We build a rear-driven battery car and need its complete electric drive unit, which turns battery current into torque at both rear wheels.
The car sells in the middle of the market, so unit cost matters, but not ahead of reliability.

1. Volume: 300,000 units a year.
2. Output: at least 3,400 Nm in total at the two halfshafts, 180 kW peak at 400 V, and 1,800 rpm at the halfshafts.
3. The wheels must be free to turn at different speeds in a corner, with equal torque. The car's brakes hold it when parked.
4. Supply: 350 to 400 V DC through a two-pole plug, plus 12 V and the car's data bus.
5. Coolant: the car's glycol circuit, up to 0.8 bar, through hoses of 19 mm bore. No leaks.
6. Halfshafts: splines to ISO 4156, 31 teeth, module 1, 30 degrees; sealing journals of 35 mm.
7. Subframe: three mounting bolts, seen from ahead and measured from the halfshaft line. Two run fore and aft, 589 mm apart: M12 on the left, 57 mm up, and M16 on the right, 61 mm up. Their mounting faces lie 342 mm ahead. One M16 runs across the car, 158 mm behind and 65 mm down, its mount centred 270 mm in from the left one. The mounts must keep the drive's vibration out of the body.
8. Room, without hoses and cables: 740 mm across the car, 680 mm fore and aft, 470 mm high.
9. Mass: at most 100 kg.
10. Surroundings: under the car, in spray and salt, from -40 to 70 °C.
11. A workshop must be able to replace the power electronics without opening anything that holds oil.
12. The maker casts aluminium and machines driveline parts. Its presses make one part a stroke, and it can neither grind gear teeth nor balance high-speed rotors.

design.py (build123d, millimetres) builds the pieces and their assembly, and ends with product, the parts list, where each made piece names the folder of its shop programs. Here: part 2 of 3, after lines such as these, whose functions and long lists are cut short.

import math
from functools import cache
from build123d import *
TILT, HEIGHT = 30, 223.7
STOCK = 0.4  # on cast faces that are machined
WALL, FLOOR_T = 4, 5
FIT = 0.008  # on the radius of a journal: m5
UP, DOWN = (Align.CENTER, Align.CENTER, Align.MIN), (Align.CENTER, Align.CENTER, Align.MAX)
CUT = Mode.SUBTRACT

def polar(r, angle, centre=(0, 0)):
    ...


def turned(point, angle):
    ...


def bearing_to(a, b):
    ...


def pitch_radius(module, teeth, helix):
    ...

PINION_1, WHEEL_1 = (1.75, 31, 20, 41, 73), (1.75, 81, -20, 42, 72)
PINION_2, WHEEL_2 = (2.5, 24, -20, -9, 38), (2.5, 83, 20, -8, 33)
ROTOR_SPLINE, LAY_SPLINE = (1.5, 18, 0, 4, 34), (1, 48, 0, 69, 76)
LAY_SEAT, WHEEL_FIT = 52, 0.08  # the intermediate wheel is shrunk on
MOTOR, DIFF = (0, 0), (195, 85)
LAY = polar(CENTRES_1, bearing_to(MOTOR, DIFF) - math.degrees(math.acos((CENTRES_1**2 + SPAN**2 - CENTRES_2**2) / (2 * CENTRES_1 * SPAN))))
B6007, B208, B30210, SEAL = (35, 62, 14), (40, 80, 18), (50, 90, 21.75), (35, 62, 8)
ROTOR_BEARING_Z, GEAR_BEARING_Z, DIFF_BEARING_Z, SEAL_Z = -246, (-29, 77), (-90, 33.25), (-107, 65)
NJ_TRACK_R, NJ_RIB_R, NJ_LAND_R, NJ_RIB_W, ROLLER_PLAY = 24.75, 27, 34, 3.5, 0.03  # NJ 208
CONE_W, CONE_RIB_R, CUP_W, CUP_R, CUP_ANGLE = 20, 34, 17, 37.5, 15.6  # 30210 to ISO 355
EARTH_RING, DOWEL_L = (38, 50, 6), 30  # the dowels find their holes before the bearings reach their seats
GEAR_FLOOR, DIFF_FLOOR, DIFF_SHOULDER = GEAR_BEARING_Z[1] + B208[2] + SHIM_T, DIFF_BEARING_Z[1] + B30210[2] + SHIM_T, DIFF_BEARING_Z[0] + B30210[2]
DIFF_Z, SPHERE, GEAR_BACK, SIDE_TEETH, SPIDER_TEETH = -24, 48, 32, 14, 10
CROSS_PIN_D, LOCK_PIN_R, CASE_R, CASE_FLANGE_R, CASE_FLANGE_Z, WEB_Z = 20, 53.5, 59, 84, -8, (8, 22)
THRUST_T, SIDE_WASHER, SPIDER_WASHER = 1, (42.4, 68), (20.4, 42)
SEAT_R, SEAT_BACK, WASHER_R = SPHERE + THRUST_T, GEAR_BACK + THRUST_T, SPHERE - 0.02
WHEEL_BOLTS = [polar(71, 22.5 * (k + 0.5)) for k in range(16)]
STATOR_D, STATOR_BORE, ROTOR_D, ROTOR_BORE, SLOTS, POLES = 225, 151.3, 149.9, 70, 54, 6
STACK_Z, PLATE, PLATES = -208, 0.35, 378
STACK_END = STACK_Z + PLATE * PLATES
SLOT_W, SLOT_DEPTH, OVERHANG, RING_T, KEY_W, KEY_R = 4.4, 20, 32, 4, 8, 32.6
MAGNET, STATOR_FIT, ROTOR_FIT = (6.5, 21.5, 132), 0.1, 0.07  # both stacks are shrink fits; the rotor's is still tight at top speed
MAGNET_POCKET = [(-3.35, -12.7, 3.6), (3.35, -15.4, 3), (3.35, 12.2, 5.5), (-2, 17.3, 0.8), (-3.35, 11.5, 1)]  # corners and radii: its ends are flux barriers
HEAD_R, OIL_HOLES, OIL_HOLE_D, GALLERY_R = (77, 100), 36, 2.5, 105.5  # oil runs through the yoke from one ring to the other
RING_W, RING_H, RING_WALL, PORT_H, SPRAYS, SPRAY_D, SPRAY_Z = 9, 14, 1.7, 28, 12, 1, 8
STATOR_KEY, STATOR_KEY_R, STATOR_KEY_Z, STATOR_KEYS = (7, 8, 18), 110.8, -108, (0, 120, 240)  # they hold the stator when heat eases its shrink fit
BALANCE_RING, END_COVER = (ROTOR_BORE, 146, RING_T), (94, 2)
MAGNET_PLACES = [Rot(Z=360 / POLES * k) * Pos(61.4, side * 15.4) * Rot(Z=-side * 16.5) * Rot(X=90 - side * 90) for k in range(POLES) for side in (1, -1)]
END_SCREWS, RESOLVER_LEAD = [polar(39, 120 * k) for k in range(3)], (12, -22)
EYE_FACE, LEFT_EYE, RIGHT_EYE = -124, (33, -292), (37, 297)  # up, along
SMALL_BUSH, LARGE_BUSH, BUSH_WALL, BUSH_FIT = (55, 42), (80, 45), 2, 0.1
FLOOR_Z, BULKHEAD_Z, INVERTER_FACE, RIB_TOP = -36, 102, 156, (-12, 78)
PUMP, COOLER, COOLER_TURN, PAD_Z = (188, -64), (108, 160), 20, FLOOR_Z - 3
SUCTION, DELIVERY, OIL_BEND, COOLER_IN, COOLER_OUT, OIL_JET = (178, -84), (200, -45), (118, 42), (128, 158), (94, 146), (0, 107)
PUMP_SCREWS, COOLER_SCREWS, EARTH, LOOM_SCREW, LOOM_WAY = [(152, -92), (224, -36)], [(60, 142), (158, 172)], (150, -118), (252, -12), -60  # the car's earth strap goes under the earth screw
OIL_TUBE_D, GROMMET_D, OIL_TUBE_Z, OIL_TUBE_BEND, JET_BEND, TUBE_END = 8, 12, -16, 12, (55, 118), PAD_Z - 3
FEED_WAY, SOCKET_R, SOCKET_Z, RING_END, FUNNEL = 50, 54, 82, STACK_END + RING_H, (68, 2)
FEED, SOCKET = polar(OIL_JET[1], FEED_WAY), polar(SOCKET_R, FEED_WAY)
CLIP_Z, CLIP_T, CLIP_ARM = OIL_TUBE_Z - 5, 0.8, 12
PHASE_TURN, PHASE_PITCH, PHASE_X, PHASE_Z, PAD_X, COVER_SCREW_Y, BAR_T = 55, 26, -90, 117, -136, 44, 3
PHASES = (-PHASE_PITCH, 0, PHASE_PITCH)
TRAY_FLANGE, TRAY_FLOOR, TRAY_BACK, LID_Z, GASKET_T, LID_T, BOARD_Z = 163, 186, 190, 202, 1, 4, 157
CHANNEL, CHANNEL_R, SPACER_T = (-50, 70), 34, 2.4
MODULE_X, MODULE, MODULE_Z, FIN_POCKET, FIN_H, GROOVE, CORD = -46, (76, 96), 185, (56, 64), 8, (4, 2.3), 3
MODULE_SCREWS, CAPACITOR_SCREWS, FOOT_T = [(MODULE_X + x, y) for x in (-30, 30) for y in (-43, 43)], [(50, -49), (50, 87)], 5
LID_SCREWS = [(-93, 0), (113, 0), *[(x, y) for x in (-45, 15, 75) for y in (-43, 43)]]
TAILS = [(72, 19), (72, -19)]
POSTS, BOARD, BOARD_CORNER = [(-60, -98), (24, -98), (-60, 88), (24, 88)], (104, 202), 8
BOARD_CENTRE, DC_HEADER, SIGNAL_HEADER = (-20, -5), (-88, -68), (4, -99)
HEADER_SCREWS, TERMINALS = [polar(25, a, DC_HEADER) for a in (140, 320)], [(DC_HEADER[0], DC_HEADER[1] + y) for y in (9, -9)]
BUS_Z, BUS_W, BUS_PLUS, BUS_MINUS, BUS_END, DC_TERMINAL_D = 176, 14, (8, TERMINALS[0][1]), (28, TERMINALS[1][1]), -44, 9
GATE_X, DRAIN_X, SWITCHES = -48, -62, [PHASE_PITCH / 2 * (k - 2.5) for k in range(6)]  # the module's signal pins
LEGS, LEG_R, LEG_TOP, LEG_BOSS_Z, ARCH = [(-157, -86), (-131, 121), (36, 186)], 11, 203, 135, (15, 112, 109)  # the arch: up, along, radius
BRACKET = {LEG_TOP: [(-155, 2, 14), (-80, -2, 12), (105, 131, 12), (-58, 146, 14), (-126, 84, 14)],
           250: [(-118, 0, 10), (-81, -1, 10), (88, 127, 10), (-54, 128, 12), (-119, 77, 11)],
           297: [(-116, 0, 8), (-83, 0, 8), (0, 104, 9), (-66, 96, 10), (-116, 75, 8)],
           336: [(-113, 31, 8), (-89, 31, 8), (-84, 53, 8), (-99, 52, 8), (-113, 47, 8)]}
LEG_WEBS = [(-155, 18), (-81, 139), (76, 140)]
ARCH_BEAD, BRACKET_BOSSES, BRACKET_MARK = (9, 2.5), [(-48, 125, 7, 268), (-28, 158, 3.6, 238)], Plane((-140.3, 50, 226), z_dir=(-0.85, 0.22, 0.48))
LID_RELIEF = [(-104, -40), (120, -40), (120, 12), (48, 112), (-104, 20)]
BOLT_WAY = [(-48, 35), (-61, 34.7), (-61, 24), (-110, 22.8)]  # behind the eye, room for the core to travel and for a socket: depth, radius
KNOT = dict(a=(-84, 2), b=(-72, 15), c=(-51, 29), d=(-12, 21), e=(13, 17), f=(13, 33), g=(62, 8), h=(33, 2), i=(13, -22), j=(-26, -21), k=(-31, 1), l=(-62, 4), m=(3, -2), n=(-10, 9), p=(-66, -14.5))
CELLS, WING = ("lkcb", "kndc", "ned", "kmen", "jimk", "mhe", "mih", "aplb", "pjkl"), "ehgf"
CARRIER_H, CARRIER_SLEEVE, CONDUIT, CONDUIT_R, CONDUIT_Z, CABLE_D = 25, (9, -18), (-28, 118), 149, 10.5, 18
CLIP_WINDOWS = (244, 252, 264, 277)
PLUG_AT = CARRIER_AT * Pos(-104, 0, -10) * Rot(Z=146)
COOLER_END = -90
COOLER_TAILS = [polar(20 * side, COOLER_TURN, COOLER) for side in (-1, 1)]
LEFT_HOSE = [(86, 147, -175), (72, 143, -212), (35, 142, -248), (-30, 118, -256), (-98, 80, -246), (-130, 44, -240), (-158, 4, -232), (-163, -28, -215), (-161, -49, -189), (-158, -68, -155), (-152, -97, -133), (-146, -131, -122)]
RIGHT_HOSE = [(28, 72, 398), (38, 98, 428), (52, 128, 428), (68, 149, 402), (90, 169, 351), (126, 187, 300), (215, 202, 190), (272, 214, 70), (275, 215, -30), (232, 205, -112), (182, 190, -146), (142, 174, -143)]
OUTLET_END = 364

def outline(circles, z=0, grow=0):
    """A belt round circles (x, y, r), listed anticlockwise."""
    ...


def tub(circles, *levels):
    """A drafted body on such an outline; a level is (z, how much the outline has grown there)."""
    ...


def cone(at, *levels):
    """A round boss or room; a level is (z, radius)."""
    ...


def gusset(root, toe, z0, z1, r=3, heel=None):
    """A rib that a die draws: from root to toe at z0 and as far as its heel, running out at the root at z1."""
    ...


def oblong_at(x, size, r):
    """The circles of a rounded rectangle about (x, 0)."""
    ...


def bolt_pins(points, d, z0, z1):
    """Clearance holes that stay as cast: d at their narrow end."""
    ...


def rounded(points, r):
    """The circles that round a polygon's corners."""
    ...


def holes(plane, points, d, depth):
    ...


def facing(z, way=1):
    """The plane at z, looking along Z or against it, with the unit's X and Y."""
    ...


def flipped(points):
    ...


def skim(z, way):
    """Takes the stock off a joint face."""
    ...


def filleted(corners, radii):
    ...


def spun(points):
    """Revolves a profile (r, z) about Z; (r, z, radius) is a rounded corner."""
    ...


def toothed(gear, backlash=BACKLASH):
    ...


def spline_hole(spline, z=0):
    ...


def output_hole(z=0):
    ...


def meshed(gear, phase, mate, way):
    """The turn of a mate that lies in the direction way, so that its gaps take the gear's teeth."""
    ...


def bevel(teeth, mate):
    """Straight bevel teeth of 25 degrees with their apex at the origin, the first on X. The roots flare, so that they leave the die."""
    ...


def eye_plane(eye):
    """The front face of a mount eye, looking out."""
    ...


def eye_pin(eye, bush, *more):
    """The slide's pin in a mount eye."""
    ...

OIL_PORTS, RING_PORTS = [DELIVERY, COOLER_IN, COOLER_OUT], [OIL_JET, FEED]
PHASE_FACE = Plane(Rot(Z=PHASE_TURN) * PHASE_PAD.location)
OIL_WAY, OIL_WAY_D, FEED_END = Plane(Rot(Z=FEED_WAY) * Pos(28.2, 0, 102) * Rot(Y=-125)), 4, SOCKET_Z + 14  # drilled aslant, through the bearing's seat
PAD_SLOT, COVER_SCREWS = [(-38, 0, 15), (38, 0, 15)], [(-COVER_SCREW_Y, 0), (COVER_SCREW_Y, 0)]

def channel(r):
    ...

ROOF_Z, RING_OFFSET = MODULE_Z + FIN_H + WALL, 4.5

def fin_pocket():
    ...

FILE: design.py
def bracket_room(grow=0):
    """The shell's inside. It stops short of what the eye hides from the die."""
    shell = Solid.make_loft([outline(BRACKET[LEG_TOP], 150, grow - 4), *[outline(circles, z - 4 + grow, grow - 4.6) for z, circles in BRACKET.items()]], ruled=True)
    (up, along), back, r = RIGHT_EYE, EYE_FACE + LARGE_BUSH[1], LARGE_BUSH[0] / 2 + WALL
    return shell.cut(tub(rounded([(-200, -100), (back, -100), (back, up + r), (-200, up + r)], 1), (along, 0), (along + r, 0.8)))


def arch(grow=0):
    return Solid.make_cylinder(ARCH[2] + grow, 100, Plane((-200, *ARCH[:2]), z_dir=(1, 0, 0))).moved(Rot(Z=-TILT))


def arch_bead():
    return Solid.make_loft([outline(BRACKET[z], z, ARCH_BEAD[1]) for z in (LEG_TOP, 250)], ruled=True).intersect(arch(ARCH_BEAD[0])).solids()


def bracket_reliefs():
    """The arch in front, and room for the coolant lid."""
    return [arch(), tub(rounded(LID_RELIEF, 6), (LEG_TOP - 1, 0.5), (217, 0))]


@cache
def bracket_casting():
    bush_d, bush_l = LARGE_BUSH
    eye, legs = eye_plane(RIGHT_EYE).location, [turned(at, -TILT) for at in LEGS]
    with BuildPart() as casting:
        add(Solid.make_loft([outline(circles, z) for z, circles in BRACKET.items()], ruled=True))
        add(arch_bead())
        add([cone(at, (LEG_TOP, r + 0.02 * (z - LEG_TOP)), (z - 1, r), (z, r - 1)) for *at, r, z in BRACKET_BOSSES])
        add(cone((0, 0), (-1, 9), (0, 8), (1, 6)).moved(BRACKET_MARK.location))
        add(bracket_reliefs(), mode=CUT)
        add([cone(at, (INVERTER_FACE - STOCK, LEG_R), (LEG_TOP, LEG_R + 0.8)) for at in legs])
        add([gusset(polar(9, bearing_to(at, web), at), web, LEG_TOP, z, 3.4) for at, web, z in zip(legs, LEG_WEBS, (160, 160, 178))])
        add([tub([(*at, LEG_R + 0.7), BRACKET[LEG_TOP][k]], (LEG_TOP, -0.1), (LEG_TOP - 6, -0.4)) for at, k in zip(legs, (0, 3, 2))])
        add([bracket_room(), *bolt_pins(legs, 11, INVERTER_FACE - STOCK, LEG_TOP)], mode=CUT)
        add(cone((0, 0), (0, bush_d / 2 + 3.8), (-bush_l, bush_d / 2 + 3.8)).moved(eye))
        add([cone((0, 0), (30, bush_d / 2 + 22), (0, bush_d / 2 + 3)).moved(eye), eye_pin(RIGHT_EYE, LARGE_BUSH, *BOLT_WAY)], mode=CUT)
    return casting.part


def make_bracket():
    with BuildPart() as bracket:
        add(bracket_casting())
        skim(INVERTER_FACE, -1)
        holes(eye_plane(RIGHT_EYE).offset(1), [(0, 0)], LARGE_BUSH[0], LARGE_BUSH[1] + 3)
    return bracket.part


# ---------------------------------------------------------------- motor


def make_stator_plate():
    with BuildPart() as plate:
        with BuildSketch():
            Circle((STATOR_D + STATOR_FIT) / 2)
            Circle(STATOR_BORE / 2, mode=CUT)
            with PolarLocations(STATOR_BORE / 2, SLOTS):
                Rectangle(2 * SLOT_DEPTH, SLOT_W, mode=CUT)
            with PolarLocations(GALLERY_R, OIL_HOLES, 180 / OIL_HOLES):
                Circle(OIL_HOLE_D / 2, mode=CUT)
            with PolarLocations(STATOR_KEY_R - 0.2, len(STATOR_KEYS)):
                Rectangle(5, STATOR_KEY[1] + 0.2, align=(Align.MIN, Align.CENTER), mode=CUT)
        extrude(amount=PLATE)
    return plate.part


def rotor_bore():
    with BuildSketch() as bore:
        Circle(ROTOR_BORE / 2)
        with PolarLocations(KEY_R + 0.2, 2):
            Rectangle(5, KEY_W - 0.1, align=(Align.MIN, Align.CENTER), mode=CUT)
    return bore.sketch


def magnet_pocket():
    return filleted([(x, y, 0) for x, y, _ in MAGNET_POCKET], [r for *_, r in MAGNET_POCKET])


def make_rotor_plate():
    with BuildPart() as plate:
        with BuildSketch():
            Circle(ROTOR_D / 2)
            add(rotor_bore(), mode=CUT)
        extrude(amount=PLATE)
        with Locations(*MAGNET_PLACES):
            add(Solid.extrude(magnet_pocket().moved(Pos(Z=-PLATE)), (0, 0, 2 * PLATE)), mode=CUT)
    return plate.part


def make_balance_ring():
    return ring(*BALANCE_RING)


NUT_Z, COLLAR_Z = STACK_Z - RING_T - 12, STACK_END + RING_T
CORE_R, ROTOR_END, RESOLVER_Z, OIL_BORE, OIL_BORE_END = (ROTOR_BORE + ROTOR_FIT) / 2, -268, -257, 19.8, -34.3
ROTOR_PROFILE = [(11.8, ROTOR_END), (12.5 + FIT, ROTOR_END + 0.7), (12.5 + FIT, RESOLVER_Z), (14.3, RESOLVER_Z), (15, -256), (15, -248), (16.5, -248), (17.5 + FIT, -247), (17.5 + FIT, -232), (21, -232), (21, -228),
                 (31, -228), (32.5, -226.5), (32.5, -215), (30.5, -215), (30.5, -211.5), (34.5, -211.5), (CORE_R, -211), (CORE_R, COLLAR_Z), (41, COLLAR_Z), (41, -65), (22, -54), (22, -29),
                 (15.98, -29), (15.98, -10), (15, -9), (11.5, -9), (11.5, 4)]

KEYWAY_Z, CUP_PLUG = (-216, COLLAR_Z - 0.3), (20, 6)
ROTOR_SPRAYS = [(21, -230, 2.5), (41, -68.5, 3), (22, -35.2, 1.5)]  # r, z, d: onto both winding heads, and into the middle bearing


def make_rotor_shaft():
    with BuildPart() as shaft:
        plug = [(OIL_BORE / 2, ROTOR_END + 8), (CUP_PLUG[0] / 2, ROTOR_END + 8), (CUP_PLUG[0] / 2, ROTOR_END)]
        add(spun([*plug, *ROTOR_PROFILE, (11, 4), (11, 34), (5, 34), (5, OIL_BORE_END + 1.8), (OIL_BORE / 2, OIL_BORE_END)]))
        for r, z, d in ROTOR_SPRAYS:
            holes(Plane.XZ.offset(r), [(0, z)], d, 2 * r)
        add(toothed(ROTOR_SPLINE, 0.06))
        holes(facing(35), [MOTOR], 10, 35)
        with BuildSketch(Plane.YZ.offset(KEY_R), Plane.YZ.rotated((0, 0, 180)).offset(KEY_R)):
            with Locations((0, sum(KEYWAY_Z) / 2)):
                SlotOverall(KEYWAY_Z[1] - KEYWAY_Z[0], KEY_W, rotation=90)
        extrude(amount=5, mode=CUT)
    return shaft.part


def make_winding():
    r, length = STATOR_BORE / 2, PLATE * PLATES
    with BuildPart() as winding:
        with BuildSketch(Plane.XZ) as heads:
            with Locations(*[(sum(HEAD_R) / 2, z) for z in (-OVERHANG / 2 - 2, length + OVERHANG / 2 + 2)]):
                RectangleRounded(HEAD_R[1] - HEAD_R[0], OVERHANG - 4, 4)
        revolve()
        with Locations((0, 0, length / 2)), PolarLocations(r + 11, SLOTS):
            Box(16, SLOT_W - 0.4, length + 12)
    return winding.part


RING_PARTING = RING_H - 3


def gallery(grow=0):
    half, roof = RING_W / 2 - RING_WALL + grow, RING_H - RING_WALL
    return spun([(GALLERY_R + side * w, z) for side, w, z in ((-1, half, -1), (1, half, -1), (1, half - 0.25, roof), (-1, half - 0.25, roof))])


def spray_planes():
    """The jets lean toward the middle of the winding head."""
    return [Plane(Rot(Z=360 / SPRAYS * (k + 0.5)) * Pos(GALLERY_R - RING_W / 2, 0, SPRAY_Z) * Rot(Y=-70)) for k in range(SPRAYS)]


def ring_moulding(ports):
    """A channel that the stator's face closes; each port takes a tube's end through a funnel."""
    side = [(RING_W / 2 - 0.15, 0), (RING_W / 2, RING_PARTING), (RING_W / 2 - 0.05, RING_H)]
    with BuildPart() as ring:
        add(spun([(GALLERY_R + w, z) for w, z in side] + [(GALLERY_R - w, z) for w, z in side[::-1]]))
        for at in ports:
            add(cone(at, (RING_PARTING, 6.5), (PORT_H, 6.3)))
            add(cone(at, (RING_H - RING_WALL, OIL_TUBE_D / 2 + 0.1), (PORT_H - 3, OIL_TUBE_D / 2 + 0.2), (PORT_H, 5.3)), mode=CUT)
        add(gallery(), mode=CUT)
    return ring.part


def oil_ring(ports):
    with BuildPart() as ring:
        add(ring_moulding(ports))
        for plane in spray_planes():
            holes(plane.offset(1), [(0, 0)], SPRAY_D, 4)
    return ring.part


def make_feed_ring():
    return oil_ring(RING_PORTS)


def make_spray_ring():
    return oil_ring([])


FUNNEL_TIP = 28
FUNNEL_BORE = [(1.5, FUNNEL_TIP), (1.5, FUNNEL_TIP + 2), (2.3, FUNNEL_TIP + 2), (2.5, 40), (8.4, GEAR_FLOOR + FUNNEL[1] - 0.1)]


def make_oil_funnel():
    """It closes the oil room, and its nozzle reaches into the rotor's bore; the small hole feeds the bearing."""
    r = FUNNEL[0] / 2 - 0.2
    with BuildPart() as funnel:
        add(spun([*FUNNEL_BORE, (r, FUNNEL_BORE[-1][1]), (r, GEAR_FLOOR), (10, GEAR_FLOOR, 1), (4, 39), (3.8, FUNNEL_TIP)]))
        holes(facing(GEAR_FLOOR + FUNNEL[1]), [polar(28.5, a) for a in (0, 180)], SPRAY_D, FUNNEL[1])
        split(bisect_by=Plane.XZ.offset(0.8 - r))  # a flat for the gate
    return funnel.part


def make_end_cover():
    with BuildPart() as cover:
        with BuildSketch():
            Circle(END_COVER[0] / 2)
            with Locations(*END_SCREWS):
                Circle(2.75, mode=CUT)
            with Locations(RESOLVER_LEAD):
                Circle(4.3, mode=CUT)
        extrude(amount=END_COVER[1])
    return cover.part


# ---------------------------------------------------------------- gear train

JOURNAL = B208[0] / 2 + FIT
INPUT_PROFILE = [(19, -29), (JOURNAL, -28), (JOURNAL, -11), (24, -11), (24, 77), (JOURNAL, 77), (JOURNAL, 94), (19, 95)]
INPUT_BORE = [(16, -29), (16, 3), (11.8, 4), (11.8, 34), (16, 35), (16, 95)]
LAY_PROFILE = [(19, -29), (JOURNAL, -28), (JOURNAL, -11), (25, -11), (25, 38),
               ((LAY_SEAT + WHEEL_FIT) / 2, 38), ((LAY_SEAT + WHEEL_FIT) / 2, 57), (25, 58.5), (22.3, 58.5), (22.3, 76), (JOURNAL, 76), (JOURNAL, 94), (19, 95)]
LAY_WEB = [(36, 38), (38, 52, 4), (64, 52, 4), (66, 42)], [(66, 72), (64, 62, 4), (35, 62, 4), (33, 77)]  # as forged
LAY_BORE = [(LAY_SEAT / 2 + 0.7, 38), (LAY_SEAT / 2, 39.2), (LAY_SEAT / 2, 68), (22.8, 68), (22.8, 77)]
LAY_WHEEL_PROFILE = [*LAY_BORE[::-1], *LAY_WEB[0], (70, 42), (70, 72), *LAY_WEB[1]]
FINAL_RECESS = [(96, WHEEL_2[3]), (94, 4), (CASE_FLANGE_R, 4), (CASE_FLANGE_R, WEB_Z[0]), (35, WEB_Z[0]), (35, DIFF_Z + SEAT_BACK), (21.03, DIFF_Z + SEAT_BACK), (21.03, 21), (16.5, 21)]
FINAL_WEB = [(96, WHEEL_2[4]), (93.5, WEB_Z[1], 4), (34, WEB_Z[1], 4), (32, DIFF_BEARING_Z[1])]  # as forged and coined
FINAL_HUB = [(25 + FIT, DIFF_BEARING_Z[1]), (25 + FIT, 55), (24, 56)]
FINAL_WHEEL_PROFILE = [*FINAL_RECESS[::-1], (100, WHEEL_2[3]), (100, WHEEL_2[4]), *FINAL_WEB, *FINAL_HUB, (16.5, 56)]


def make_input_shaft():
    with BuildPart() as shaft:
        add([spun([(0, -29), *INPUT_PROFILE, (0, 95)]), toothed(PINION_1)])
        add(spun([(0, -29), *INPUT_BORE, (0, 95)]), mode=CUT)
        extrude(spline_hole(ROTOR_SPLINE, 2), amount=34, dir=(0, 0, 1), mode=CUT)
    return shaft.part


def make_lay_shaft():
    with BuildPart() as shaft:
        add([spun([(0, -29), *LAY_PROFILE, (0, 95)]), toothed(PINION_2), toothed(LAY_SPLINE, 0.06)])
        holes(facing(95), [(0, 0)], 20, 124)
    return shaft.part


def rim(gear, profile):
    """The teeth that stand round a wheel's blank."""
    return toothed(gear).cut(cone((0, 0), *[(z, max(profile)[0] - 1) for z in (gear[3] - 1, gear[4] + 1)]))


def make_lay_wheel():
    with BuildPart() as wheel:
        add(spun(LAY_WHEEL_PROFILE))
        extrude(spline_hole(LAY_SPLINE, 37), amount=41, dir=(0, 0, 1), mode=CUT)
        add(rim(WHEEL_1, LAY_WHEEL_PROFILE))
    return wheel.part


def make_final_wheel():
    with BuildPart() as wheel:
        add(spun(FINAL_WHEEL_PROFILE))
        holes(facing(WEB_Z[1]), WHEEL_BOLTS, 13, WEB_Z[1] - WEB_Z[0])
        add(rim(WHEEL_2, FINAL_WHEEL_PROFILE))
    return wheel.part


CASE_FLOOR = DIFF_Z - SEAT_BACK
CASE_OUTSIDE = [(24, -90), (25 + FIT, -89), (25 + FIT, DIFF_SHOULDER), (30, DIFF_SHOULDER), (30, -66), (42, -64), (CASE_R - 1, -42), (CASE_R, CASE_FLANGE_Z), (CASE_FLANGE_R - 0.03, CASE_FLANGE_Z), (CASE_FLANGE_R - 0.03, WEB_Z[0] - 1), (CASE_FLANGE_R - 1, WEB_Z[0])]
CASE_BORE = [(21.03, CASE_FLOOR), (21.03, CASE_FLOOR - 12), (16.5, CASE_FLOOR - 12), (16.5, -90)]
OIL_WINDOW = (24, -30)


def make_diff_case():
    with BuildPart() as case:
        with BuildSketch(Plane.XZ):
            with BuildLine():
                floor = (math.sqrt(SEAT_R**2 - SEAT_BACK**2), CASE_FLOOR)
                Polyline(floor, *CASE_BORE, *CASE_OUTSIDE, (SEAT_R, WEB_Z[0]), (SEAT_R, DIFF_Z))
                RadiusArc((SEAT_R, DIFF_Z), floor, SEAT_R)
            make_face()
        revolve()
        holes(facing(WEB_Z[0]), WHEEL_BOLTS, 12, WEB_Z[0] - CASE_FLANGE_Z)
        holes(Plane.YZ.offset(CASE_R + 1), [(0, DIFF_Z)], CROSS_PIN_D, 2 * CASE_R + 2)
        holes(Plane.XZ.offset(CASE_R + 1), [(0, OIL_WINDOW[1])], OIL_WINDOW[0], 2 * CASE_R + 2)
        holes(facing(WEB_Z[0]), [(LOCK_PIN_R, 0)], 5, 36)
    return case.part


def make_cross_pin():
    with BuildPart() as pin:
        Cylinder(CROSS_PIN_D / 2 - 0.02, 2 * CASE_R)
        chamfer(pin.edges().filter_by(GeomType.CIRCLE), 1)
        holes(Plane.YZ.offset(CROSS_PIN_D), [(0, LOCK_PIN_R)], 5.2, 2 * CROSS_PIN_D)
    return pin.part


def bevel_blank(toe, back):
    """From the toe's tip over its root to the axis, then the back, out to the sphere."""
    r = SPHERE - 0.1
    with BuildPart() as blank:
        with BuildSketch(Plane.XZ):
            with BuildLine():
                heel, rim = (math.sqrt(r * r - back[-1][1] ** 2), back[-1][1]), (math.sqrt(r * r - toe[0][1] ** 2), toe[0][1])
                Polyline(rim, *toe, *back, heel)
                RadiusArc(heel, rim, r)
            make_face()
        revolve()
    return blank.part


SIDE_TOE, SIDE_BACK = [(26, 14.5), (20, 19), (0, 19)], [(0, 44), (20, 44), (21, 43), (21, GEAR_BACK - 0.1)]
SPIDER_TOE, SPIDER_BACK = [(20, 22), (14, 26), (0, 26)], [(0, 46.5)]


def make_side_gear():
    with BuildPart() as gear:
        add(bevel_blank(SIDE_TOE, SIDE_BACK))
        add(bevel(SIDE_TEETH, SPIDER_TEETH), mode=Mode.INTERSECT)
        extrude(output_hole(18), amount=27, dir=(0, 0, 1), mode=CUT)
    return gear.part


def make_spider_gear():
    with BuildPart() as gear:
        add(bevel_blank(SPIDER_TOE, SPIDER_BACK))
        add(bevel(SPIDER_TEETH, SIDE_TEETH), mode=Mode.INTERSECT)
        holes(facing(SPHERE), [(0, 0)], CROSS_PIN_D + 0.02, SPHERE)
    return gear.part


def make_side_washer():
    return ring(*SIDE_WASHER, THRUST_T)


def make_spider_washer():
    with BuildPart() as washer:
        Sphere(WASHER_R + THRUST_T)
        Sphere(WASHER_R, mode=CUT)
        add(ring(*SPIDER_WASHER, SEAT_R), mode=Mode.INTERSECT)
    return washer.part


# Oil goes from the pump to the cooler, on to the feed ring, and from there to both meshes, the far bearing and the rotor
SUPPLY_PATH = [(*DELIVERY, TUBE_END), *[(*at, OIL_TUBE_Z) for at in (DELIVERY, OIL_BEND, COOLER_IN)], (*COOLER_IN, TUBE_END)]
JET_PATH = [(*COOLER_OUT, TUBE_END), *[(*at, OIL_TUBE_Z) for at in (COOLER_OUT, JET_BEND, OIL_JET)], (*OIL_JET, RING_END)]
FEED_PATH = [(*FEED, RING_END), (*FEED, OIL_TUBE_Z), (*SOCKET, OIL_TUBE_Z), (*SOCKET, FEED_END)]
MESH_JET_D, MESHES = 1.2, [(polar(pitch_radius(*gear[:3]), bearing_to(a, b), a), (gear[3] + gear[4]) / 2) for gear, a, b in ((PINION_2, LAY, DIFF), (PINION_1, MOTOR, LAY))]


def oil_tube(points):
    with BuildPart() as tube:
        with BuildLine():
            FilletPolyline(*points, radius=OIL_TUBE_BEND)
        with BuildSketch(Plane(points[0])):
            Circle(OIL_TUBE_D / 2)
            Circle(OIL_TUBE_D / 2 - 1, mode=CUT)
        sweep()
    return tube.part


def make_supply_tube():
    return oil_tube(SUPPLY_PATH)


def make_jet_tube():
    return oil_tube(JET_PATH)


def make_feed_tube():
    with BuildPart() as tube:
        add(oil_tube(FEED_PATH))
        for at, z in MESHES:
            holes(Plane((*SOCKET, z), z_dir=Vector(*SOCKET) - Vector(*at)), [(0, 0)], MESH_JET_D, OIL_TUBE_D)
    return tube.part


# ---------------------------------------------------------------- inverter

LEAD_Z, LEAD_END = STACK_END + OVERHANG, PHASE_Z + 10
BAR_TIP, BAR_FOOT, BAR_BEND, BAR_W, CLINCH_D, LEAD_SLOT = PHASE_Z - 10, 22, 3, 18, 8.7, (9, 6.6)
SENSOR, SENSOR_Z, WINDOW_PLAY, SENSOR_HEADER, INTERLOCK, WASHER_T = (23, 76, 14), 138, 0.8, (18, 62), (22, -76), 1.6
TIP_BEVEL = (4, 2)  # long, deep: lead and bar find each other as the inverter goes on


def make_phase_lead():
    length = LEAD_END - LEAD_Z
    with BuildPart() as lead:
        with BuildSketch():
            RectangleRounded(BUS_W, length, 1.5, align=(Align.CENTER, Align.MIN))
            with Locations((0, PHASE_Z - LEAD_Z)):
                SlotOverall(*LEAD_SLOT, rotation=90, mode=CUT)
        extrude(amount=BAR_T)
        with BuildSketch(Plane.YZ):
            Polygon((length - TIP_BEVEL[0], BAR_T), (length, BAR_T - TIP_BEVEL[1]), (length, BAR_T), align=None)
        extrude(amount=BUS_W, both=True, mode=CUT)
    return lead.part


def make_phase_bar():
    length = BUS_Z - BAR_TIP
    with BuildPart() as bar:
        with BuildSketch(Plane.XZ):
            Polygon((0, TIP_BEVEL[1]), (TIP_BEVEL[0], 0), (length, 0), (length, BAR_FOOT), (length - BAR_T, BAR_FOOT), (length - BAR_T, BAR_T), (0, BAR_T), align=None)
            fillet(vertices().sort_by_distance((length, 0, 0))[0], BAR_BEND + BAR_T)
            fillet(vertices().sort_by_distance((length - BAR_T, BAR_T, 0))[0], BAR_BEND)
        extrude(amount=BAR_W / 2, both=True)
        holes(facing(BAR_T), [(PHASE_Z - BAR_TIP, 0)], CLINCH_D, BAR_T)
    return bar.part


def bus_corners(bend):
    (x, y), half, start = bend, BUS_W / 2, DC_HEADER[0] - BUS_W / 2
    return [(start, y - half), (x + half, y - half), (x + half, BUS_END), (x - half, BUS_END), (x - half, y + half), (start, y + half)]


def busbar(bend):
    with BuildPart() as bar:
        with BuildSketch():
            Polygon(*bus_corners(bend), align=None)
            fillet(vertices(), 2)
        extrude(amount=BAR_T)
    return bar.part


def make_plus_bar():
    return busbar(BUS_PLUS)


def make_minus_bar():
    return busbar(BUS_MINUS)


def make_board():
    with BuildPart() as board:
        with BuildSketch():
            with Locations(*flipped([BOARD_CENTRE])):
                RectangleRounded(*BOARD, BOARD_CORNER)
            with Locations(*flipped(POSTS)):
                Circle(2.15, mode=CUT)
        extrude(amount=1.6)
    return board.part


LID_R, TAIL_HOLE, SPACER_HOLE, GASKET_FREE, SLEEVE_D = CHANNEL_R + 19, 20.2, 10.2, 3, 8
SLEEVE_HOLE, LID_TOP = SLEEVE_D + 0.2, LID_Z + SPACER_T + LID_T


def make_coolant_lid():
    with BuildPart() as lid:
        extrude(Face(outline(channel(LID_R))), amount=LID_T, dir=(0, 0, 1))
        holes(facing(LID_T), LID_SCREWS, 5.5, LID_T)
        holes(facing(LID_T), TAILS, TAIL_HOLE, LID_T)
    return lid.part


def gasket_windows():
    """A strip between them lies on the divider."""
    with BuildSketch() as windows:
        add(Face(outline(channel(CHANNEL_R))))
        Rectangle(400, 4, mode=CUT)
    return [face.outer_wire() for face in windows.faces()]


def make_lid_gasket():
    with BuildPart() as gasket:
        extrude(Face(outline(channel(LID_R)), gasket_windows()), amount=GASKET_FREE, dir=(0, 0, 1))
        holes(facing(GASKET_FREE), LID_SCREWS, SPACER_HOLE, GASKET_FREE)
    return gasket.part


def make_lead_seal():
    with BuildPart() as seal:
        add(tub([(0, -31, 9), (0, 31, 9)], (-FLOOR_T, 1), (0, 1.3), (0, 3), (2, 3)))
        with Locations(*[(0, y) for y in PHASES]):
            Box(BAR_T - 0.6, BUS_W - 1.4, 20, mode=CUT)
    return seal.part


SHIELD = [(-8, -3, 6), (16, -7, 7), (16, 7, 7), (-8, 3, 6)]


def make_phase_cover():
    with BuildPart() as cover:
        add(tub(PAD_SLOT, (0, 0), (3, -0.1)))
        add([tub(SHIELD, (2, 0), (10, -0.3)), tub([(22, 0, 1.2), (37, 0, 1.2)], (2, 0), (8, -0.2))])
        add([tub([(22, y, 1.2), (46, y, 1.2)], (2, 0), (8, -0.2)) for y in (-8, 8)])
        add(tub(SHIELD, (-1, -2.4), (7.5, -2.7)), mode=CUT)
        add([cone(at, (-1, SLEEVE_HOLE / 2), (4, SLEEVE_HOLE / 2 + 0.1)) for at in COVER_SCREWS], mode=CUT)
    return cover.part


def make_cover_gasket():
    with BuildPart() as gasket:
        extrude(Face(outline(PAD_SLOT)), amount=GASKET_T, dir=(0, 0, 1))
        add([cone((y, 0), (0, 8.9), (-3.5, 8.9), (-5, 7.6)) for y in PHASES])  # bungs seal the three access holes
        holes(facing(GASKET_T), COVER_SCREWS, SLEEVE_HOLE, GASKET_T)
    return gasket.part


# ---------------------------------------------------------------- mounts and harness


def small_core_section():
    with BuildSketch() as section:
        Circle(14)
        Circle(6.3, mode=CUT)  # M12 mount bolt
        with Locations((0, 6.3)):
            Circle(1.6, mode=CUT)
        with Locations(*[Rot(Z=a) * Pos(10.2, 0) for a in (22, 158, 202, 338)]):
            SlotOverall(5, 2.4, rotation=90, mode=CUT)
    return section.sketch


def large_core_section():
    with BuildSketch() as section:
        add(Face(outline([(-23, 0, 4), (0, 0, 14), (23, 0, 4), (0, 0, 14)])))
        RectangleRounded(16, 31, 2)
        Circle(8.3, mode=CUT)  # M16 mount bolt
        for side in (1, -1):
            add(Face(outline(rounded([(side * 12, -side * 6.5), (side * 25, 0), (side * 12, side * 6.5)], 1.5))), mode=CUT)
    return section.sketch


CORE_PROUD = 7


def core(section, bush):
    with BuildPart() as part:
        extrude(section, amount=bush[1] / 2 + CORE_PROUD, both=True)
    return part.part


def make_small_core():
    return core(small_core_section(), SMALL_BUSH)


def make_large_core():
    return core(large_core_section(), LARGE_BUSH)


def sleeve_profile(bush):
    """The outside, from the lead-in at its inner end."""
    r, half = (bush[0] + BUSH_FIT) / 2, bush[1] / 2
    return [(r - 0.6, -half), (r, 2 - half), (r, half)]


def bush_sleeve(bush):
    return spun([*sleeve_profile(bush), *[(bush[0] / 2 - BUSH_WALL, side * bush[1] / 2) for side in (1, -1)]])


def make_small_sleeve():
    return bush_sleeve(SMALL_BUSH)


def make_large_sleeve():
    return bush_sleeve(LARGE_BUSH)


def bush_rubber(section, bush, inner, voids):
    """Rubber bonded to the core and the sleeve, dished at both ends, with two voids that close as a stop."""
    r, half = bush[0] / 2 - BUSH_WALL, bush[1] / 2
    with BuildPart() as rubber:
        side = [(0, half + 2), (inner, half + 2), (inner + 4, half - 5), (r - 2, half - 5), (r - 1, half), (r, half)]
        add(spun([(x, -z) for x, z in side] + side[::-1]))
        with BuildSketch():
            add(Face(section.faces()[0].outer_wire()))
            with PolarLocations(voids[0], 2, voids[1]):
                SlotOverall(*voids[2:], rotation=90)
        extrude(amount=half + 3, both=True, mode=CUT)
    return rubber.part


def make_small_rubber():
    return bush_rubber(small_core_section(), SMALL_BUSH, 16, (20.5, 110, 14, 5))


def make_large_rubber():
    return bush_rubber(large_core_section(), LARGE_BUSH, 28, (27, 90, 28, 9))

def conduit(r, start, sweep_angle, bottom=0):
    """The trough that takes the lower cable, open to the back."""
    x, lean = CONDUIT_R, 0.02 * (CONDUIT_Z - bottom)
    section = Face(Wire([*Wire.make_polygon([(x - r, 0, CONDUIT_Z), (x - r - lean, 0, bottom), (x + r + lean, 0, bottom), (x + r, 0, CONDUIT_Z)], close=False).edges(),
                         Edge.make_three_point_arc((x + r, 0, CONDUIT_Z), (x, 0, CONDUIT_Z + r), (x - r, 0, CONDUIT_Z))]))
    return Solid.revolve(section, sweep_angle, Axis.Z).moved(Pos(*CONDUIT) * Rot(Z=start))


def make_carrier():
    cells = {name: rounded([KNOT[k] for k in name], 1.8) for name in (*CELLS, WING)}
    eyes = [(KNOT["c"], 3.2), (KNOT["e"], 3.5), (KNOT["b"], 1.6), (KNOT["m"], 1.6), (KNOT["k"], 1.4), ((-90, -1), 1.6)]
    with BuildPart() as carrier:
        add([tub([(*KNOT[k], 1.5) for k in name], (0, 0.1), (CARRIER_H, -0.3)) for name in cells])
        add([tub(cells[name], (-1, -1.3), (CARRIER_H + 1, -0.9)) for name in CELLS], mode=CUT)
        add(tub(cells[WING], (-1, -0.9), (CARRIER_H - 2.5, -1.3)).cut(cone(KNOT["e"], (-2, 6.3), (CARRIER_H, 6.7))), mode=CUT)
        add([conduit(CABLE_D / 2 + 2.5, 241, 44), cone(CARRIER_SLEEVE, (0, 7.9), (CARRIER_H, 7.6))] + [cone(at, (0, r + 2.8), (CARRIER_H + 0.5, r + 2.4)) for at, r in eyes])
        add([cone(polar(CONDUIT_R - 3, a, CONDUIT), (CONDUIT_Z + 6, 3.2), (CONDUIT_Z + 13, 2.9)) for a in CLIP_WINDOWS[:3]])
        add([tub(oblong_at(CONDUIT_R + 4.5, (6, 9), 1), (CONDUIT_Z, 0), (CARRIER_H, 0.3)).moved(Pos(*CONDUIT) * Rot(Z=a)) for a in CLIP_WINDOWS], mode=CUT)
        add([conduit(CABLE_D / 2, 240, 60, -1), cone(CARRIER_SLEEVE, (-1, 5), (CARRIER_H - 5, 5.2), (CARRIER_H - 5, 5.5), (CARRIER_H + 1, 5.5))] + [cone(at, (-1, r), (CARRIER_H + 1, r + 0.3)) for at, r in eyes], mode=CUT)
    return carrier.part


# ---------------------------------------------------------------- bought parts


def ring(bore, outside, width):
    with BuildPart() as part:
        Cylinder(outside / 2, width, align=UP)
        Cylinder(bore / 2, width, align=UP, mode=CUT)
    return part.part


def race(bore, outside, width, gap):
    """Where a bearing's rings meet; its balls are left undrawn"""
    r = (bore + 0.32 * (outside - bore)) / 2 + gap
    return [(r, 0.3 * width), (r - 2, 0.4 * width), (r - 2, 0.6 * width), (r, 0.7 * width)]


def make_inner_ring(bore, outside, width):
    groove = race(bore, outside, width, 0)
    return spun([(bore / 2, width), (bore / 2, 0), (groove[0][0], 0), *groove, (groove[0][0], width)])


def make_outer_ring(bore, outside, width):
    balls, land = race(bore, outside, width, 0.03), (outside - 0.25 * (outside - bore)) / 2
    return spun([*balls[::-1], (balls[0][0], 0.5), (land, 0.5), (land, 0), (outside / 2, 0), (outside / 2, width), (land, width), (land, width - 0.5), (balls[0][0], width - 0.5)])


def make_roller_inner(bore, outside, width):
    """Its one rib stands at the shaft's shoulder; the other end leads into the rollers."""
    return spun([(bore / 2, width), (bore / 2, 0), (NJ_RIB_R, 0), (NJ_RIB_R, NJ_RIB_W), (NJ_TRACK_R, NJ_RIB_W), (NJ_TRACK_R, width - 2), (NJ_TRACK_R - 0.6, width)])


def make_roller_outer(bore, outside, width):
    """It keeps the rollers, which are drawn as one ring"""
    r, start, end = NJ_TRACK_R + ROLLER_PLAY, NJ_RIB_W + ROLLER_PLAY, width - NJ_RIB_W
    return spun([(r, end), (r, start), (NJ_LAND_R, start), (NJ_LAND_R, 0), (outside / 2, 0), (outside / 2, width), (NJ_LAND_R, width), (NJ_LAND_R, end)])


def cup_track(z, gap=0):
    return CUP_R + (B30210[2] - z) * math.tan(math.radians(CUP_ANGLE)) - gap, z


def make_taper_cone(bore, outside, width):
    """It keeps the rollers, which are drawn as one ring"""
    return spun([(bore / 2, CONE_W), (bore / 2, 0), (CONE_RIB_R, 0), cup_track(width - CUP_W, ROLLER_PLAY), cup_track(CONE_W - 2, ROLLER_PLAY), (CONE_RIB_R - 3, CONE_W)])


def make_taper_cup(bore, outside, width):
    return spun([cup_track(width), cup_track(width - CUP_W), (outside / 2, width - CUP_W), (outside / 2, width)])


def make_wave_spring():
    strip = lambda a, z: Wire.make_polygon([(*polar(r, a), z + dz) for r, dz in ((28, 0), (30.5, 0), (30.5, 0.6), (28, 0.6))])
    return Solid.make_loft([strip(a, 1.05 - 1.05 * math.cos(math.radians(3 * a))) for a in range(0, 351, 10)], ruled=True)


def make_rotor_nut():
    with BuildPart() as nut:
        add(ring(65, 85, 12))
        with PolarLocations(42.5, 4):
            Box(6, 7, 12, align=UP, mode=CUT)
    return nut.part


def make_resolver_stator():
    with BuildPart() as stator:
        add([ring(39, B6007[1] - 0.06, 16), cone(RESOLVER_LEAD, (-8, 2.5), (1, 2.5))])
    return stator.part


def make_screw(d, length):
    head = {4: 7, 5: 8.5, 6: 10, 8: 13, 10: 16, 12: 18}[d] / 2
    with BuildPart() as screw:
        add(cone((0, 0), (-length, 0.4 * d), (0.1 * d - length, d / 2), (0, d / 2), (0, head), (0.9 * d, head), (d, head - 0.1 * d)))
        with BuildSketch(facing(d)):
            RegularPolygon({4: 3, 5: 4, 6: 5, 8: 6, 10: 8, 12: 10}[d] / 2, 6, major_radius=False)
        extrude(amount=-0.55 * d, mode=CUT)
    return screw.part


def make_nut(d, flats, height):
    with BuildPart() as nut:
        with BuildSketch():
            RegularPolygon(flats / 2, 6, major_radius=False)
            Circle(d / 2, mode=CUT)
        extrude(amount=height)
    return nut.part


def make_dowel():
    return cone((0, 0), (0, 3.2), (0.8, 4), (DOWEL_L - 0.8, 4), (DOWEL_L, 3.2))


def make_diamond_pin():
    """Its shank is pressed in; its relieved head has play toward the dowel only."""
    with BuildPart() as pin:
        add(cone((0, 0), (0, 3.2), (0.8, 4.02), (10, 4.02), (10, 3.97), (DOWEL_L - 0.8, 3.97), (DOWEL_L, 3.2)))
        with BuildSketch(facing(10)):
            Circle(6)
            Polygon((2.8, 0), (0, 5.5), (-2.8, 0), (0, -5.5), mode=CUT)
        extrude(amount=DOWEL_L, mode=CUT)
    return pin.part


def make_plug():
    with BuildPart() as plug:
        add(cone((0, 0), (-12, 7), (0, 7), (0, 9.5), (3, 9.5)))
        with BuildSketch(facing(3)):
            RegularPolygon(3, 6, major_radius=False)
        extrude(amount=-7, mode=CUT)
    return plug.part


def make_breather():
    """Its nose is closed toward the final wheel, and breathes through a cross hole."""
    with BuildPart() as breather:
        add(cone((0, 0), (-22, 5), (-12, 5), (-12, 7), (0, 7), (0, 10), (14, 10), (17, 7)))
        holes(facing(12), [(0, 0)], 5, 32)
        holes(Plane.XZ.offset(5), [(0, -18)], 3, 10)
        holes(Plane.XZ.offset(10), [(0, 10)], 2, 20)
    return breather.part


def make_clip(hole):
    with BuildPart() as clip:
        with Locations((CLIP_ARM / 2 + 3, 0)):
            Box(CLIP_ARM + 6, 12, CLIP_T, align=UP)
        add(ring(OIL_TUBE_D - 0.04, OIL_TUBE_D + 2 * CLIP_T, 12).moved(Pos(0, 6, OIL_TUBE_Z - CLIP_Z) * Rot(X=90)))
        holes(facing(CLIP_T), [(CLIP_ARM, 0)], hole, CLIP_T)
    return clip.part


def make_eye_bolt(shank):
    with BuildPart() as bolt:
        add(cone((0, 0), (-shank, 4), (0, 4), (0, 10), (4, 9), (7, 4)))
        with Locations((0, 0, 18)):
            Torus(14, 4, rotation=(0, 90, 0))
    return bolt.part


def make_pump():
    with BuildPart() as pump:
        add(tub([(*[a - b for a, b in zip(PUMP_SCREWS[0], PUMP)], 8), (0, 0, 34), (*[a - b for a, b in zip(PUMP_SCREWS[1], PUMP)], 8), (0, 0, 34)], (0, 0), (-8, 0)))
        add(cone((0, 0), (-7, 33), (-66, 33), (-70, 29), (-70, 10), (-82, 10)))
        holes(Plane.XY, [(x - PUMP[0], y - PUMP[1]) for x, y in PUMP_SCREWS], 6.6, 8)
        holes(Plane.XY, [(x - PUMP[0], y - PUMP[1]) for x, y in (SUCTION, DELIVERY)], 10, 30)
        add(tub([(x - PUMP[0], y - PUMP[1], 6) for x, y in (SUCTION, DELIVERY)], (-20, 0), (-32, 0)), mode=CUT)
    return pump.part


def make_filter():
    return spun([(10, 0), (34, 0), (34, -64), (28, -70), (0, -70), (0, -14), (10, -14)])


def hose_tail(at, z, way):
    return cone(at, (z, 10), (z + way * 17, 10), (z + way * 19, 10.6), (z + way * 22, 9))


def make_cooler():
    local = lambda points: [(x - COOLER[0], y - COOLER[1]) for x, y in points]
    block = [(*turned(p, COOLER_TURN), 10) for p in ((-32, -16), (32, -16), (32, 16), (-32, 16))]
    end = COOLER_END - PAD_Z
    with BuildPart() as cooler:
        add([tub(block, (-5, 0), (end, 0)), tub(block, (0, 1), (-6, 1)), tub([(*at, 8) for at in local(COOLER_SCREWS)], (0, 0), (-6, 0))])
        add([hose_tail(at, end, -1) for at in local(COOLER_TAILS)])
        holes(Plane.XY, local(COOLER_SCREWS), 6.6, 6)
        holes(Plane.XY, local([COOLER_IN, COOLER_OUT]), 10, 20)
        holes(facing(end + 14), local(COOLER_TAILS), 14, 40)
        add([tub([(*at, 6) for at in local([COOLER_IN, COOLER_OUT])], (-12, 0), (-22, 0)), tub([(*at, 8) for at in local(COOLER_TAILS)], (end + 20, 0), (end + 4, 0))], mode=CUT)
    return cooler.part


def make_tail():
    with BuildPart() as tail:
        add([cone((0, 0), (-LID_T, 10), (0, 10), (0, 13), (6, 13)), hose_tail((0, 0), 6, 1)])
        holes(facing(30), [(0, 0)], 14, 40)
    return tail.part


def sections(path, distances):
    """Planes across a path that don't twist."""
    planes, across = [], Vector(1, 0, 0)
    for distance in distances:
        way = path.tangent_at(distance / path.length)
        across = (across - way * across.dot(way)).normalized()
        planes.append(Plane(path.position_at(distance / path.length), x_dir=across, z_dir=way))
    return planes


def hose(path, radii):
    """A hose of 19 bore along a path; radii are (distance along it, outer radius)."""
    planes = sections(path, [distance for distance, _ in radii])
    skins = [Solid.make_loft([Wire.make_circle(r, p) for r, p in rings], ruled=True) for rings in ([(r, p) for (_, r), p in zip(radii, planes)], [(9.5, p) for p in planes[:-1:2] + planes[-1:]])]
    ends = [Face(Wire.make_circle(radii[k][1], planes[k]), [Wire.make_circle(9.5, planes[k])]) for k in (0, -1)]
    return Solid(Shell([f for skin in skins for f in skin.faces() if len(f.edges()) > 1] + ends)).fix()


def smooth(start, end, r):
    steps = round((end - start) / 8)
    return [(start + (end - start) * k / steps, r) for k in range(steps + 1)]


def corrugated(start, end, r, pitch):
    return [(start + pitch / 2 * k, r * (1 - 0.12 * (k % 2))) for k in range(1, int(2 * (end - start) / pitch))]


@cache
def left_path():
    start, straight = (*COOLER_TAILS[0], COOLER_END - 2), (*COOLER_TAILS[0], COOLER_END - 35)
    return Wire([Edge.make_line(start, straight), Edge.make_spline([straight, *LEFT_HOSE], [(0, 0, -1), Vector(0.2, -1, 0.3).normalized()], scale=False)])


def make_left_hose():
    path = left_path()
    return hose(path, smooth(0, 110, 12) + corrugated(110, 356, 13, 5.5) + smooth(356, 384, 13) + smooth(387, path.length, 12.5))


def make_right_hose():
    outlet, tail = turned(TAILS[0], PHASE_TURN), COOLER_TAILS[1]
    start, bend, last, end = (*outlet, LID_TOP + 8), (*outlet, OUTLET_END), (*tail, COOLER_END - 26), (*tail, COOLER_END - 2)
    path = Wire([Edge.make_line(start, bend), Edge.make_spline([bend, *RIGHT_HOSE, last], [(0, 0, 1), (0, 0, 1)], scale=False), Edge.make_line(last, end)])
    straight = OUTLET_END - start[2]
    return hose(path, smooth(0, straight, 12) + corrugated(straight, straight + 290, 15, 6.5) + smooth(straight + 290, path.length, 12))


def make_hose_tape():
    with BuildPart() as tape:
        add(ring(25.1, 26.5, 14))
        with Locations((0, 21)):
            Box(0.8, 17, 14, align=UP)
    return tape.part


LINK_X, LINK_TABS = -14, [y + side * 6 for y in PHASES for side in (-1, 1)]  # a plus and a minus tab for each half bridge


def make_module():
    """Six switches on a copper base with pin fins; z = 0 is the face that seals."""
    with BuildPart() as module:
        add(tub(oblong_at(MODULE_X, MODULE, 5), (-FOOT_T, 0), (0, 0)))
        with Locations((MODULE_X, 0)):
            Box(MODULE[0], 3 * PHASE_PITCH - 2, 7, align=DOWN)
            with GridLocations(4.8, 5.4, 10, 9):
                Cylinder(1.6, FIN_H, align=UP)
        with Locations(*[(-76, y) for y in PHASES]):
            Box(12, 14, MODULE_Z - BUS_Z, align=DOWN)
        with Locations(*[(LINK_X, y) for y in LINK_TABS]):
            Box(10, 8, MODULE_Z - BUS_Z, align=DOWN)
        for y in SWITCHES:
            with Locations((GATE_X, y - 1.6)):
                Box(2.5, 7.6, MODULE_Z - BOARD_Z, align=DOWN)
            with Locations((DRAIN_X, y - 2.9)):
                Box(2.5, 2.5, MODULE_Z - BOARD_Z, align=DOWN)
        holes(Plane.XY, MODULE_SCREWS, 4.5, FOOT_T)
    return module.part


def make_module_seal():
    path = outline(fin_pocket(), 0, RING_OFFSET)
    return Solid.sweep(Face(Wire.make_circle(CORD / 2, Plane(path @ 0, z_dir=path % 0))), path)


def make_current_sensor():
    with BuildPart() as sensor:
        Box(*SENSOR, align=UP)
        with Locations(*[(WINDOW_PLAY / 2, y) for y in PHASES]):  # each bar is bonded to one wall of its window
            Box(BAR_T + WINDOW_PLAY, BAR_W + 2 * WINDOW_PLAY, SENSOR[2], align=UP, mode=CUT)
    return sensor.part


def make_capacitor():
    """It stands against the module, and its laminated tabs lie straight on the module's terminals."""
    tab = BUS_Z - TRAY_FLOOR
    with BuildPart() as capacitor:
        with Locations((45, 19)):
            Box(96, 122, 25, align=DOWN)
        fillet(capacitor.edges().filter_by(Axis.Z), 5)
        add(tub([(*at, 6) for at in CAPACITOR_SCREWS], (-FOOT_T, 0), (0, 0)))
        holes(Plane.XY, CAPACITOR_SCREWS, 4.5, FOOT_T)
        with Locations(*[(LINK_X + 4, y, tab) for y in LINK_TABS]):
            Box(18, 8, 1.5, align=DOWN)
        with Locations(*[(x, BUS_END - 4, tab) for x in (BUS_PLUS[0], BUS_MINUS[0])]):
            Box(BUS_W, 16, 2, align=UP)
    return capacitor.part


def make_dc_header():
    with BuildPart() as header:
        add([cone((0, 0), (TRAY_FLOOR - 3 - LID_Z, 16.9), (0, 16.9), (0, 21), (3, 21), (3, 15), (24, 15)).moved(Pos(*DC_HEADER)), tub([(*at, 6) for at in HEADER_SCREWS], (0, 0), (3, 0))])
        holes(facing(24), TERMINALS, DC_TERMINAL_D, 50)
        holes(facing(3), HEADER_SCREWS, 5.5, 3)
    return header.part


def make_signal_header():
    with BuildPart() as header:
        add(cone((0, 0), (-7, 11.9), (0, 11.9), (0, 14), (3, 14), (3, 12), (20, 12)))
        Box(18, 6, TRAY_BACK - BOARD_Z, align=DOWN)
        holes(facing(20), [(0, 0)], 20, 12)
    return header.part


DC_OUTLETS, PLUG_NOSE, OUTLET_Z = [(-153, 22), (-153, -2)], (-143, 10), 203
TROUGH = [(-91 - CONDUIT_Z, polar(CONDUIT_R, a, CONDUIT)[1] - 170, polar(CONDUIT_R, a, CONDUIT)[0]) for a in (292, 284, 273, 262, 251, 244)]
CABLE_PATHS = [[(-112, -114, 147), (-113, -119, 108), (-102, -134, 77), (-84, -160, 48), (-78, -181, -7), (-77, -181, -55)], [(-94, -136, 151), (-98, -152, 92), *TROUGH]]
CABLE_ENDS, TAPED = [(-9, 10), (7, 21)], (30, 190, 12)  # on the battery plug; the tape wrap's from, to and pitch: its laps are rings
TIE_PATH = [(10, 32, -21), (-13, 32, -21), (-30, 27.4, 26.3), (-30, -21, 26.3), (-30, -38.4, 22.6), (-30, -43.9, 14), (-30, -44.1, -1.4), (-26, -22, -24.5), (14, 16, -24.5), (14, 30, -21)]


def make_cable(k):
    start = (*turned(DC_OUTLETS[k], PHASE_TURN), OUTLET_Z)
    end, deep = [(PLUG_AT * Pos(x, *CABLE_ENDS[k])).position for x in (-3, 12)]
    path = Edge.make_spline([Vector(start) + (0, 0, 10), start, *CABLE_PATHS[k], end, deep], [(0, 0, -1), (deep - end).normalized()], scale=False)
    laps = [(s + ds, CABLE_D / 2 + dr) for s in range(*TAPED) for ds, dr in ((0, -0.2), (1, 0.2))]
    radii = [*smooth(0, TAPED[0] - 4, CABLE_D / 2), *laps, *smooth(TAPED[1], path.length, CABLE_D / 2)]
    return Solid.make_loft([Wire.make_circle(r, p) for (_, r), p in zip(radii, sections(path, [s for s, _ in radii]))], ruled=True)


def make_carrier_tie():
    with BuildPart() as tie:
        with BuildLine() as path:
            FilletPolyline(*TIE_PATH, radius=3)
        with BuildSketch(Plane(TIE_PATH[0], z_dir=(1, 0, 0))):
            Circle(1.3)
        sweep()
        with Locations((-30, -2, CARRIER_H)):
            Box(6, 7, 5, align=UP)
    return tie.part


def make_inverter_plug():
    with BuildPart() as plug:
        add(tub([(*DC_HEADER, 21), (*PLUG_NOSE, 22)], (213, 0), (232, 0), (240, -7)))
        add([cone(DC_HEADER, (LID_Z + 4, 18), (214, 18)), tub([(*at, 11.5) for at in DC_OUTLETS], (OUTLET_Z, 0), (222, 1))])
        add([tub([(*PLUG_NOSE, 1.5), (*polar(23, a, PLUG_NOSE), 1.5)], (214, 0), (233, -0.5)) for a in (100, 140, 180, 220)])
        holes(facing(LID_Z + 24), [DC_HEADER], 30, 22)
        holes(facing(OUTLET_Z + 10), DC_OUTLETS, CABLE_D, 10)
    return plug.part


def make_battery_plug():
    with BuildPart() as plug:
        add(tub(rounded([(2, -20), (78, -20), (78, 20), (2, 20)], 5), (0, 0), (36, 0), (39, -3)))
        add(tub(rounded([(4, -23), (9, -23), (9, 23), (4, 23)], 2), (-3, 0), (42, 0)))
        add(tub(rounded([(54, -22), (86, -22), (86, 22), (54, 22)], 6), (8, 0), (46, 0)))
        holes(Plane.YZ.offset(12), CABLE_ENDS, CABLE_D, 12)
        with Locations(*[(20, y, 39) for y in (-9, 9)]):
            Box(10, 7, 3, mode=CUT)
        add(tub(rounded([(54, -22), (86, -22), (86, 22), (54, 22)], 6), (30, -3), (47, -3)), mode=CUT)
    return plug.part


def make_plug_insert():
    with BuildPart() as insert:
        Box(22, 32, 13, align=UP)
        with Locations((-4, 0, 13), (4, 0, 13)):
            Box(3, 26, 12, mode=CUT)
    return insert.part


def make_plug_lever():
    with BuildPart() as lever:
        add(tub([(0, 0, 4), (26, 0, 4), (24, 8, 4)], (0, 0), (26, 0)))
    return lever.part


if __name__ == "__main__":
    UNIT = Pos(0, 0, HEIGHT) * Rot(-TILT, 0, 0) * Plane.YZ.location
    LEVEL, TRAY, OVER = UNIT * Rot(Z=TILT), UNIT * Rot(Z=PHASE_TURN), Rot(X=180)
    ROTOR = UNIT * Rot(Z=meshed(WHEEL_1, 0, PINION_1, bearing_to(LAY, MOTOR)))
    LAYSHAFT = UNIT * Pos(*LAY)
    CAGE = UNIT * Pos(*DIFF) * Rot(Z=meshed(PINION_2, 0, WHEEL_2, bearing_to(LAY, DIFF)))
    APEX, COVER = CAGE * Pos(Z=DIFF_Z), UNIT * PHASE_FACE.location
    LEFT, RIGHT = (LEVEL * eye_plane(eye).location * Pos(Z=-bush[1] / 2) for eye, bush in ((LEFT_EYE, SMALL_BUSH), (RIGHT_EYE, LARGE_BUSH)))
